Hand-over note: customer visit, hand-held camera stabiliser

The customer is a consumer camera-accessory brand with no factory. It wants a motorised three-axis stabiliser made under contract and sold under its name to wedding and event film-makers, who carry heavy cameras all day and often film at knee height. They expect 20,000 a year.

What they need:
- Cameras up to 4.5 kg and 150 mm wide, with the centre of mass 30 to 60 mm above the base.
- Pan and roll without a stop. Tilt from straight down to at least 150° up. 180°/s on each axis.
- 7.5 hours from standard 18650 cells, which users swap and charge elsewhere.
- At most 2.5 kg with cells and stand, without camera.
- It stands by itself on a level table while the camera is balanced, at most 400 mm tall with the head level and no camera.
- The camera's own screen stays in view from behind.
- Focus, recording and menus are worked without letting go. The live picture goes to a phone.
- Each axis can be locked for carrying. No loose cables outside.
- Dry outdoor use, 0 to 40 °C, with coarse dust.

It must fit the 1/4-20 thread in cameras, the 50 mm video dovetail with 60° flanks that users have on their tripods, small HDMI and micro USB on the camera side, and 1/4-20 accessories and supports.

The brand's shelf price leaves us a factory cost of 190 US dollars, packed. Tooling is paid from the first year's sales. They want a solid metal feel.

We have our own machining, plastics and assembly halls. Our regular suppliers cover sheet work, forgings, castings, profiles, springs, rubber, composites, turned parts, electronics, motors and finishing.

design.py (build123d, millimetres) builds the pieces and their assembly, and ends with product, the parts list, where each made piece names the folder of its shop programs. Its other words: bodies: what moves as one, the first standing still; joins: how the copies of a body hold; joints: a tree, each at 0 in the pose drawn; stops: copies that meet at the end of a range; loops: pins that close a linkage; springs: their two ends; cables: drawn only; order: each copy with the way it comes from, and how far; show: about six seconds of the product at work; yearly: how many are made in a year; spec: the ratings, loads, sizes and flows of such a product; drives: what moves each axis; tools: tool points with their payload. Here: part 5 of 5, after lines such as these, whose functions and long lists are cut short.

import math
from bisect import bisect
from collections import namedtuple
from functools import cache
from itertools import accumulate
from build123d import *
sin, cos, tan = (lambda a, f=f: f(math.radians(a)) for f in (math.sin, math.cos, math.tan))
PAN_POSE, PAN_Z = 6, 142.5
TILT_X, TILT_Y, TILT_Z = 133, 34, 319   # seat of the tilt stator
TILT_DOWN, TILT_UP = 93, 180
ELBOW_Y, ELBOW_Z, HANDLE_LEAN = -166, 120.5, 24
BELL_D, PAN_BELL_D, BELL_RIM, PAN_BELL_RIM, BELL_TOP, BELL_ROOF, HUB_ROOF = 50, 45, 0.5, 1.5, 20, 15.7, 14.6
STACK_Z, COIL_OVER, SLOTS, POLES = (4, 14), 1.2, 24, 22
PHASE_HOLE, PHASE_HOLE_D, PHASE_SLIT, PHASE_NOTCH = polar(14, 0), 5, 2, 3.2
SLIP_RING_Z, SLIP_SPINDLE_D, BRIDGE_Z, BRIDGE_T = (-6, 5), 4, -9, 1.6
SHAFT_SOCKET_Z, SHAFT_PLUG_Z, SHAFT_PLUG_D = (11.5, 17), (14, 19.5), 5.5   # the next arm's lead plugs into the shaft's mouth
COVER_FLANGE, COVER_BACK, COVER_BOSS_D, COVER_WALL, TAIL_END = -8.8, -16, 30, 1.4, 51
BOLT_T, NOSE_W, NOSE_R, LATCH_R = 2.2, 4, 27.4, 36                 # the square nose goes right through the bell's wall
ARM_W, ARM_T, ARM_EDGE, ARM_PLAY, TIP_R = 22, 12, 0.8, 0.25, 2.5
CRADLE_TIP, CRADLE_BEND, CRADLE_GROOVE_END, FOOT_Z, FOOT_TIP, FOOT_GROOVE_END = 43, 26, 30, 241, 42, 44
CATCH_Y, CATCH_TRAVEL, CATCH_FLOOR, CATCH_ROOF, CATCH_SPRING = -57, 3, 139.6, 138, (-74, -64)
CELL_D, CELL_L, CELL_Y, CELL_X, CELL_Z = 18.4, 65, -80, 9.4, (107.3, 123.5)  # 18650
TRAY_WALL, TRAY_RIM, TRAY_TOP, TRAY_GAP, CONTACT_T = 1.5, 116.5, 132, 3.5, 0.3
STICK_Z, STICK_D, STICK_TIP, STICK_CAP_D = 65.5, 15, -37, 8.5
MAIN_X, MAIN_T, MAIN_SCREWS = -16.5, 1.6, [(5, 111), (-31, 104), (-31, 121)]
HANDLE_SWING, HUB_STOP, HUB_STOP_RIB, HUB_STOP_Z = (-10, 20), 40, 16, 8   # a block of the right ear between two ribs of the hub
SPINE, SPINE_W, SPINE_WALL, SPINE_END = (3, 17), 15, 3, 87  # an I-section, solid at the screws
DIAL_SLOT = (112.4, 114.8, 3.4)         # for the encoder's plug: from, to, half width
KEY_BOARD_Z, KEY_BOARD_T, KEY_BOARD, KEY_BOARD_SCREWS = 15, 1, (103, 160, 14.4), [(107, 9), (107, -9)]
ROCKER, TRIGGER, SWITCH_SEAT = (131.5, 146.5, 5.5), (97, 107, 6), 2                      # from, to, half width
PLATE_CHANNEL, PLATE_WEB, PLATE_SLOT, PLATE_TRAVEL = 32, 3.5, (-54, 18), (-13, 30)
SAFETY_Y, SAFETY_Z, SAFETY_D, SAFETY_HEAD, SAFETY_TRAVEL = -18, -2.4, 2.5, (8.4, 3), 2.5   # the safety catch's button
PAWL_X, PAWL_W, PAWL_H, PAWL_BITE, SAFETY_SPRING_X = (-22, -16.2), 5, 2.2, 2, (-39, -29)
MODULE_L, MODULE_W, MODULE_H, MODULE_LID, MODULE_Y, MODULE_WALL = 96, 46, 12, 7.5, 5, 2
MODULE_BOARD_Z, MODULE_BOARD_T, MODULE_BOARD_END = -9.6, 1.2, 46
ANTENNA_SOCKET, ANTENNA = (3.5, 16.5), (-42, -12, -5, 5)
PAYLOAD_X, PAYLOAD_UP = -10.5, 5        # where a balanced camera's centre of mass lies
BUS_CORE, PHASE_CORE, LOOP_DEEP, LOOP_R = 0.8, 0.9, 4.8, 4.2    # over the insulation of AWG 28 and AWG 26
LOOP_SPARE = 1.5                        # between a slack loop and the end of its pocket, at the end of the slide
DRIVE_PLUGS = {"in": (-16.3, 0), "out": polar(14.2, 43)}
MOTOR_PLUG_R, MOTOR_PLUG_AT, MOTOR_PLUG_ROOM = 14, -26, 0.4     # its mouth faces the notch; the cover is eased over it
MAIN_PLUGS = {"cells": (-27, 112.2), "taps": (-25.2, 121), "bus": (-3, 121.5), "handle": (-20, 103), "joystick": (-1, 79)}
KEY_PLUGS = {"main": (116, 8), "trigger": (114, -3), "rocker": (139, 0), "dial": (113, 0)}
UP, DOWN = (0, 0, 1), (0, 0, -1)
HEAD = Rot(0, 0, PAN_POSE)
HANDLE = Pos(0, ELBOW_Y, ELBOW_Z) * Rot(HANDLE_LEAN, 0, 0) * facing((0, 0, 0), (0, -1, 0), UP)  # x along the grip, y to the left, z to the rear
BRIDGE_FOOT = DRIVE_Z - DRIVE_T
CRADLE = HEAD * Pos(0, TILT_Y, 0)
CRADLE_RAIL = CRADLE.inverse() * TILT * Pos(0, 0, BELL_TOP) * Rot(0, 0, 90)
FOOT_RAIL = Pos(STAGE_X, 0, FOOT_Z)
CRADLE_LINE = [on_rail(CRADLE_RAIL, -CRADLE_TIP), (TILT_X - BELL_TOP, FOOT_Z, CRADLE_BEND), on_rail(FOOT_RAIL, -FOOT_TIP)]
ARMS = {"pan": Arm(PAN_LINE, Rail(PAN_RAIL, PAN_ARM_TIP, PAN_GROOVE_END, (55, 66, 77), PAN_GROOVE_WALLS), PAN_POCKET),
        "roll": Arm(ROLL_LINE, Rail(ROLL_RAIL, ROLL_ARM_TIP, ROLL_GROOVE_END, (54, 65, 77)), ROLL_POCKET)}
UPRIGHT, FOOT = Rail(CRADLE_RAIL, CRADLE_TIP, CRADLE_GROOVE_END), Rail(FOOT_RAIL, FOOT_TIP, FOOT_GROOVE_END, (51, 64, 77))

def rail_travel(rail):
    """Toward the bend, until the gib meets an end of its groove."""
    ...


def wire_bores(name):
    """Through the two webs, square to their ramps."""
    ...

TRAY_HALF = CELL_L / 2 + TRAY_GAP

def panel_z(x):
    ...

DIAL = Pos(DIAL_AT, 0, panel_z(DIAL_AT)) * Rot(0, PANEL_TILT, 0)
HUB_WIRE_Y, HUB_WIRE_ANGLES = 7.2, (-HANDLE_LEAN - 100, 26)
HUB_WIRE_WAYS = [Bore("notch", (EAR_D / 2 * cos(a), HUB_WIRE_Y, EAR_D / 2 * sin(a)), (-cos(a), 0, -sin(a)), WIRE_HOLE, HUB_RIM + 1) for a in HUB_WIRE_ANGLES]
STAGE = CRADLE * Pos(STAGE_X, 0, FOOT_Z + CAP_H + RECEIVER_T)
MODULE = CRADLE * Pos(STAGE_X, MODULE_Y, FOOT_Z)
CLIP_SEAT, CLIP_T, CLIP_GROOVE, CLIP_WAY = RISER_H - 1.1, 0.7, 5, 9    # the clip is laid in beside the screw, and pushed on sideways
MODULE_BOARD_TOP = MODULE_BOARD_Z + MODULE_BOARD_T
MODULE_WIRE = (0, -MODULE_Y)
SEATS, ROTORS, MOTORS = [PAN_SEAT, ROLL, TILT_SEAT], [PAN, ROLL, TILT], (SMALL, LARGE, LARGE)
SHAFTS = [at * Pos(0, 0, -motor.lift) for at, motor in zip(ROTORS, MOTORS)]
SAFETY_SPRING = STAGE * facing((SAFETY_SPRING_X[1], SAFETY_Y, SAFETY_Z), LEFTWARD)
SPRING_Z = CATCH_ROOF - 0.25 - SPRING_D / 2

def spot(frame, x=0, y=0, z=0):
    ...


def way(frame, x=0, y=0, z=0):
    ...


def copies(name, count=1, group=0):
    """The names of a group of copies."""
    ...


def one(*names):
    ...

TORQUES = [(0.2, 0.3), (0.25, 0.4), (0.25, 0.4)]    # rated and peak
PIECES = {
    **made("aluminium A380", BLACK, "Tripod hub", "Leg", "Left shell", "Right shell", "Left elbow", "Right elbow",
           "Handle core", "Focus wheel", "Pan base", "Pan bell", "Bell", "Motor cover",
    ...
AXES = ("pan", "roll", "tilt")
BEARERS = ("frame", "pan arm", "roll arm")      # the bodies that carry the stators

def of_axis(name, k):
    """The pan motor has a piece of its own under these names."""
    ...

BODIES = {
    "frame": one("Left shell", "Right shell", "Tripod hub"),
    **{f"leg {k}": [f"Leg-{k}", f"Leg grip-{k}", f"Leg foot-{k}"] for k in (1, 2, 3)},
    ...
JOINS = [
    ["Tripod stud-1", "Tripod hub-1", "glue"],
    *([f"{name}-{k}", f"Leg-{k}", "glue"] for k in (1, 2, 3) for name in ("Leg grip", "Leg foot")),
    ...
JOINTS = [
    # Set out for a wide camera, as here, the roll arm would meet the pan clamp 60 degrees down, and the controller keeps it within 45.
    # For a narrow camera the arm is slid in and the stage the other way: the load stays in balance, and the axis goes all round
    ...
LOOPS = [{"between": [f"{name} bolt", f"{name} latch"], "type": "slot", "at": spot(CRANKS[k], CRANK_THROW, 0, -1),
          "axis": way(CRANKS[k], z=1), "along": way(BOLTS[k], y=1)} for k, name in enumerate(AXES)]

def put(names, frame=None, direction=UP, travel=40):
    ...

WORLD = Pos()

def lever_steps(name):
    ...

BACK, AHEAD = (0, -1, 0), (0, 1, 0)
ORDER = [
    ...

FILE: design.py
    {"group": "plate", "steps": [
        put("Camera plate-1"), put(one("Riser", "Support bracket"), STAGE, UP, 15), put(copies("Plate screw", 4), STAGE, DOWN, 15),
        put("Camera screw-1", STAGE, DOWN, 30), {"put": ["Camera screw clip-1"], "path": [way(STAGE, x=-CLIP_WAY), way(STAGE, z=10)]},
        put("Riser pad-1", STAGE, UP, 10), put("Lead clip-1", STAGE, UP, 15), put("Support pin-1", STAGE, AHEAD, 20), put("Lens support-1", STAGE, AHEAD, 15), *lever_steps("support")]},
    {**put("@plate", STAGE, AHEAD, 90), "aside": dict.fromkeys(BODIES["safety catch"], way(STAGE, x=SAFETY_TRAVEL))},
]


# ---- Wiring
def lead(d, *legs):
    """A cable along (body, frame, corners); a corner's fourth number is its radius."""
    stops = [(body, Vector(spot(frame, *p[:3])), p[3] if len(p) > 3 else 3.2 * d) for body, frame, points in legs for p in points]
    runs = [(b[1] - a[1]).normalized() for a, b in zip(stops, stops[1:])]
    through = [(stops[0][0], stops[0][1], runs[0])]
    for (body, at, r), a, b in zip(stops[1:], runs, runs[1:]):
        reach = r * tan(a.get_angle(b) / 2)
        through += [(body, at - a * reach, a), (body, at + b * reach, b)] if reach > 0.2 else [(body, at, a)]
    through.append((stops[-1][0], stops[-1][1], runs[-1]))
    return {"d": d, "finish": "black rubber", "through": [[body, [round(v, 2) for v in at], [round(v, 4) for v in run]] for body, at, run in through]}


def twin(cable, apart):
    """Out and back, side by side."""
    return [{**cable, "through": [[body, [round(v + s * d / 2, 2) for v, d in zip(at, apart)], run] for body, at, run in cable["through"]]} for s in (1, -1)]


def strands(count, d, *legs):
    """Loose cores that run together, each of them d across."""
    off = d / 2 / sin(180 / count)
    middle = lead(d + off / 3, *legs)["through"]
    cores, side = [[] for _ in range(count)], Plane((0, 0, 0), z_dir=middle[0][2]).x_dir
    for (body, at, run), (_, _, before) in zip(middle, [middle[0], *middle]):
        turn = Vector(before).cross(Vector(run))
        side = side.rotate(Axis((0, 0, 0), turn), Vector(before).get_angle(Vector(run))) if turn.length > 1e-3 else side
        for k, core in enumerate(cores):
            core.append([body, [round(v, 2) for v in Vector(at) + side.rotate(Axis((0, 0, 0), run), 360 * k / count) * off], run])
    return [{"d": d, "finish": "black rubber", "through": core} for core in cores]


def bus(*legs):
    return strands(5, BUS_CORE, *legs)


def bends(line, depth):
    """The corners of an arm's line, at this depth from its outer face."""
    for before, here, after in zip(line, line[1:], line[2:]):
        a, b = (Vector(0, 1, 0).cross(Vector(q[0] - p[0], 0, q[1] - p[1]).normalized()) for p, q in ((before, here), (here, after)))
        yield (*(Vector(here[0], 0, here[1]) + (a + b) * (depth / (1 + a.dot(b)))), here[2] - depth)


def through_bore(bore, before, after):
    return [tuple(Vector(bore.at) + Vector(bore.way) * s) for s in (-before, bore.depth + after)]


def slack_loop(rail, pocket, end):
    """Up from the shaft, toward the rail's tip and back, where the run is taped down. The turn rolls half as far as the rail slides,
    and stops short of the pocket's end."""
    turn = pocket + LOOP_SPARE - rail.tip + rail_travel(rail)[1] / 2
    return [(turn, LOOP_R, LOOP_DEEP, LOOP_R - 0.3), (turn, -LOOP_R, LOOP_DEEP, LOOP_R - 0.3), (end - 24, -LOOP_R, LOOP_DEEP)]


def from_shaft(k):
    return AXES[k], ROTORS[k], [(0, 0, SHAFT_PLUG_Z[1]), (0, 0, BELL_TOP + LOOP_DEEP)]


def arm_lead(k):
    """From the plug in the shaft of the axis before, through an arm, to the drive board of axis k."""
    name, arm, seat = AXES[k - 1], BEARERS[k], SEATS[k]
    line, rail, pocket = ARMS[name]
    web, neck = wire_bores(name)
    inlet = [(-LATCH_R - 4, 4.3, -9), (-LATCH_R + 5, 4.3, -9), (-24, 0, PLUG_Z - 0.6), (DRIVE_PLUGS["in"][0] - 2.5, 0, PLUG_Z - 0.6)]
    return bus(from_shaft(k - 1), (arm, seat * rail.frame, slack_loop(rail, pocket, rail.end)),
               (arm, seat, [*through_bore(web, 3, 0.2), *reversed([*bends(line, 7.5)]), *through_bore(neck, 1.5, 1.5)[::-1], *inlet]))


def drive_leads(k):
    """The motor's three wires, and the bus on its way through the shaft."""
    at, body = SEATS[k], BEARERS[k]
    (ox, oy), x, motor = DRIVE_PLUGS["out"], PHASE_HOLE[0] + 0.3, MOTORS[k]
    mouth = spot(Rot(0, 0, -MOTOR_PLUG_AT), MOTOR_PLUG_R, -2.3, PLUG_Z - 0.1)
    coil, low = STACK_Z[0] + motor.lift - motor.longer - COIL_OVER, COVER_BACK + 2.7
    phases = strands(3, PHASE_CORE, (body, at, [(max(x, motor.carrier_d / 2 + 1.9), 0, coil), (x, -0.5, mouth[2]), mouth]))
    onward = [(ox * 0.85, -oy * 0.85, PLUG_Z - 0.8), (ox * 0.85, -oy * 0.85, low), (0, 0, low), (0, 0, BRIDGE_Z)]
    socket = (AXES[k], ROTORS[k], [(0, 0, SHAFT_SOCKET_Z[0])])
    if k == 2:
        return [*phases, *bus((body, at, onward), socket)]
    return [*phases, *bus((body, at, onward)), *bus((AXES[k], SHAFTS[k], [(0, 0, SLIP_RING_Z[1])]), socket)]

def cradle_lead():
    return bus(from_shaft(2), ("cradle", CRADLE * CRADLE_RAIL, slack_loop(UPRIGHT, TIP_R, CRADLE_GROOVE_END + 14)),
               ("cradle", CRADLE, list(bends(CRADLE_LINE, LOOP_DEEP))), ("cradle", CRADLE * FOOT_RAIL, slack_loop(FOOT, TIP_R, FOOT_GROOVE_END)[::-1]),
               ("stage", MODULE, [(*MODULE_WIRE, LOOP_DEEP), (*MODULE_WIRE, MODULE_BOARD_TOP + 1.6)]))


def main_plug(name):
    return MAIN_X + MAIN_T + 1.6, *MAIN_PLUGS[name]


CELL_PLUG_X = MAIN_X + MAIN_T + 9
CELL_PLUS, CELL_MINUS = ((MAIN_PLUGS["cells"][0], MAIN_PLUGS["cells"][1] + z) for z in (2.5, -2.5))
PLUG_Z = BRIDGE_FOOT - 0.9
KEY_PLUG_Z = KEY_BOARD_Z - 1.6
# Electrics
#   Cells:    three 18650 of 3.5 Ah in series, 11.1 V, 4 A at the peak. Two wires (AWG 22) and two taps go to the main board, which has the 5 A fuse,
#             a transistor that blocks a reversed pack, diodes that shield the taps from a reversed cell, and the protection chip with its
#             shunt and thermistor. The cells are charged outside.
#   Bus:      11.1 V behind the main board's switch transistor. The power key turns it on, and the protection chip then holds it on until a
#             long press, a flat cell or more than 5.6 A: this cuts the drives and every other rail, and leaves a drain under 0.05 mA.
#             Five cores of AWG 28 (two plus, two ground, one serial), 2 A each as their plugs: main board, pan drive, slip ring, shaft plug,
#             roll drive, slip ring, shaft plug, tilt drive, shaft plug, module. A slip ring has one way for each core.
#   Motors:   1.8 A rated (pan 1.9) and 3 A peak, from the DRV8311 (5 A) of their own drive board, by three cores of AWG 26 and a Pico-Lock plug
#             (AWG 24 to 28, 3 A with this wire). Each drive reads its three phase currents and a thermistor
#             on its board, and limits the currents by both.
#             All three at their rated torque take 2.8 A of the bus, one at its peak 2.5 A; the controller shares it among them. No brakes.
#   Encoders: an MA730 on each drive board beside the shaft's magnet, and one on the main board under the focus wheel's.
#             The attitude sensor is on the module board, with a controller of its own on the bus.
#   3.3 V:    stepped down from the bus on the main board (0.1 A) and the module board (0.3 A); each drive board has a regulator (0.02 A).
#             The main board feeds the joystick and, through the elbow, the key board, which reads keys, dial, trigger and rocker and
#             drives the display.
#   Module:   its board makes 8 V, 0.5 A, for the lens motors' ports and the outlet, 5 V, 0.45 A, for the video core and the camera's USB port,
#             and 1.8 V for the HDMI receiver. The core (RV1106, 256 MB, Wi-Fi 6) encodes 1080p30 as H.264, about 6 Mbit/s.
#             A coaxial lead joins its socket to the antenna in the plastic lid.
CABLES = [
    lead(1.2, ("frame", WORLD, [(CELL_X + 2.9, CELL_Y + TRAY_HALF + 6, TRAY_TOP), (CELL_X + 2.9, CELL_Y + TRAY_HALF + 6, 113),
                                (6, *CELL_PLUS), (CELL_PLUG_X, *CELL_PLUS)])),
    lead(1.2, ("frame", WORLD, [(-CELL_X - 2.9, CELL_Y - TRAY_HALF - 6, TRAY_TOP), (-15.5, CELL_Y - TRAY_HALF - 6.5, 120), (-16, -114, 106), (-14, -100, 101),
                                (-13, -48, 101), (3, -38, 104), (4, *CELL_MINUS), (CELL_PLUG_X, *CELL_MINUS)])),
    lead(0.6, ("frame", WORLD, [(-CELL_X - 2.9, CELL_Y + TRAY_HALF + 6, TRAY_TOP), (-CELL_X - 2.9, CELL_Y + TRAY_HALF + 6, 121.5),
                                (-9, *MAIN_PLUGS["taps"]), main_plug("taps")])),
    lead(0.6, ("frame", WORLD, [(CELL_X + 2.9, CELL_Y - TRAY_HALF - 6, TRAY_TOP), (17, CELL_Y - TRAY_HALF - 6.5, 120), (17, -114, 105), (15.5, -106, 99),
                                (15.5, -46, 99), (4, -30, 108), (2, *MAIN_PLUGS["taps"]), main_plug("taps")])),
    *bus(("frame", WORLD, [main_plug("bus"), (-7, *MAIN_PLUGS["bus"]), (-7.5, 0, PAN_Z - 16.5), (DRIVE_PLUGS["in"][0], 0, PAN_Z - 14),
                           (DRIVE_PLUGS["in"][0], 0, PAN_Z + PLUG_Z - 0.8)])),
    lead(1, ("frame", WORLD, [main_plug("joystick"), (-3, *MAIN_PLUGS["joystick"]), (0, -1, STICK_Z), (0, -11, STICK_Z)])),
    *twin(lead(1, ("frame", WORLD, [main_plug("handle"), (10, *MAIN_PLUGS["handle"]), (14, -46, 101), (14.5, -108, 101), (15.5, -116, 106),
                                    (14, -123, 116), (0, -123, ELBOW_Z - 2), (0, -134, ELBOW_Z - 2),
                                    (-HUB_WIRE_Y, -140, ELBOW_Z)]),
               ("handle", HANDLE, [through_bore(HUB_WIRE_WAYS[0], 0, 2)[1], (7, HUB_WIRE_Y, -8), *through_bore(HUB_WIRE_WAYS[1], 2.5, 4)[::-1], (33, 9.6, 10),
                                   (SPINE_END + 3, 9.6, 10), (KEY_PLUGS["main"][0], 8, 7), (*KEY_PLUGS["main"], KEY_PLUG_Z)])), (0.8, 0, 0.8)),
    *twin(lead(0.5, ("handle", HANDLE, [(TRIGGER[1] - 2, 0, SWITCH_SEAT + 1), (TRIGGER[1] - 2, 0, 7), (*KEY_PLUGS["trigger"], 9),
                                        (*KEY_PLUGS["trigger"], KEY_PLUG_Z)])), (1.2, 0, 0)),
    *twin(lead(0.5, ("handle", HANDLE, [(*KEY_PLUGS["rocker"], SWITCH_SEAT + 1), (*KEY_PLUGS["rocker"], KEY_PLUG_Z)])), (1.2, 0, 0)),
    *(lead(0.4, ("handle", HANDLE * DIAL, [(-6.4, y, -4.5)]),
           ("handle", HANDLE, [(KEY_PLUGS["dial"][0], y, panel_z(DIAL_SLOT[0]) - 4.6), (KEY_PLUGS["dial"][0], y, KEY_BOARD_Z + KEY_BOARD_T + 1.6)]))
      for y in (-1.8, -0.6, 0.6, 1.8)),
    *arm_lead(1), *arm_lead(2), *cradle_lead(), *(cable for k in range(3) for cable in drive_leads(k)),
    lead(1.1, ("stage", MODULE, [(*ANTENNA_SOCKET, MODULE_BOARD_Z - 1.8), (ANTENNA[1] - 4, ANTENNA_SOCKET[1], MODULE_BOARD_Z - 3),
                                 (ANTENNA[1] - 6, sum(ANTENNA[2:]) / 2, 2.7 - MODULE_H - MODULE_LID)])),
]

product = {
    "name": "Three-axis camera stabiliser with sling handle and tripod", "yearly": 20000,
    "pieces": PIECES, "bodies": BODIES, "joins": JOINS, "joints": JOINTS, "loops": LOOPS, "order": ORDER,
    "springs": [{"copy": "Catch spring-1", "from": ["battery cover", [0, CATCH_SPRING[0], SPRING_Z]], "to": ["catch", [0, CATCH_SPRING[1], SPRING_Z]]},
                {"copy": "Safety spring-1", "from": ["stage", spot(SAFETY_SPRING)], "to": ["safety catch", spot(STAGE, SAFETY_SPRING_X[0], SAFETY_Y, SAFETY_Z)]}],
    "stops": [*({"joint": "tilt", "at": at, "between": one("Stop ring", "Roll arm")} for at in (-TILT_DOWN, TILT_UP)),
              *({"joint": "handle.turn", "at": at, "between": one("Handle core", "Right elbow")} for at in HANDLE_SWING),
              *({"joint": "plate slide", "at": at, "between": one("Camera plate", "Safety pawl")} for at in PLATE_TRAVEL)],
    "drives": [{"joint": name, "by": [of_axis("Stator", k), of_axis("Rotor", k)], "rated": rated, "peak": peak, "speed": 180, "brake": False}
               for k, (name, (rated, peak)) in enumerate(zip(AXES, TORQUES))],
    "tools": [{"on": "Riser-1", "at": spot(HEAD, PAYLOAD_X, TILT_Y, TILT_Z + PAYLOAD_UP), "payload_kg": 4.5}],
    "cables": CABLES,
    "show": [{"move": {"pan": 60, "tilt": -35, "focus wheel": 120}, "seconds": 1.3}, {"move": {"pan": -120, "tilt": 110, "roll": 25}, "seconds": 2},
             {"move": {"pan": 0, "tilt": 0, "roll": -30, "focus wheel": 0}, "seconds": 1.7}, {"move": {"roll": 0}, "seconds": 1}],
    "spec": {"grams": 2220, "volts": 11.1, "run_hours": 7.5,
             "mates": [["Camera screw-1", "1/4-20"], ["Socket-2", "1/4-20"], ["Rosette-1", "1/4-20"], ["Rosette-2", "1/4-20"]]},
}
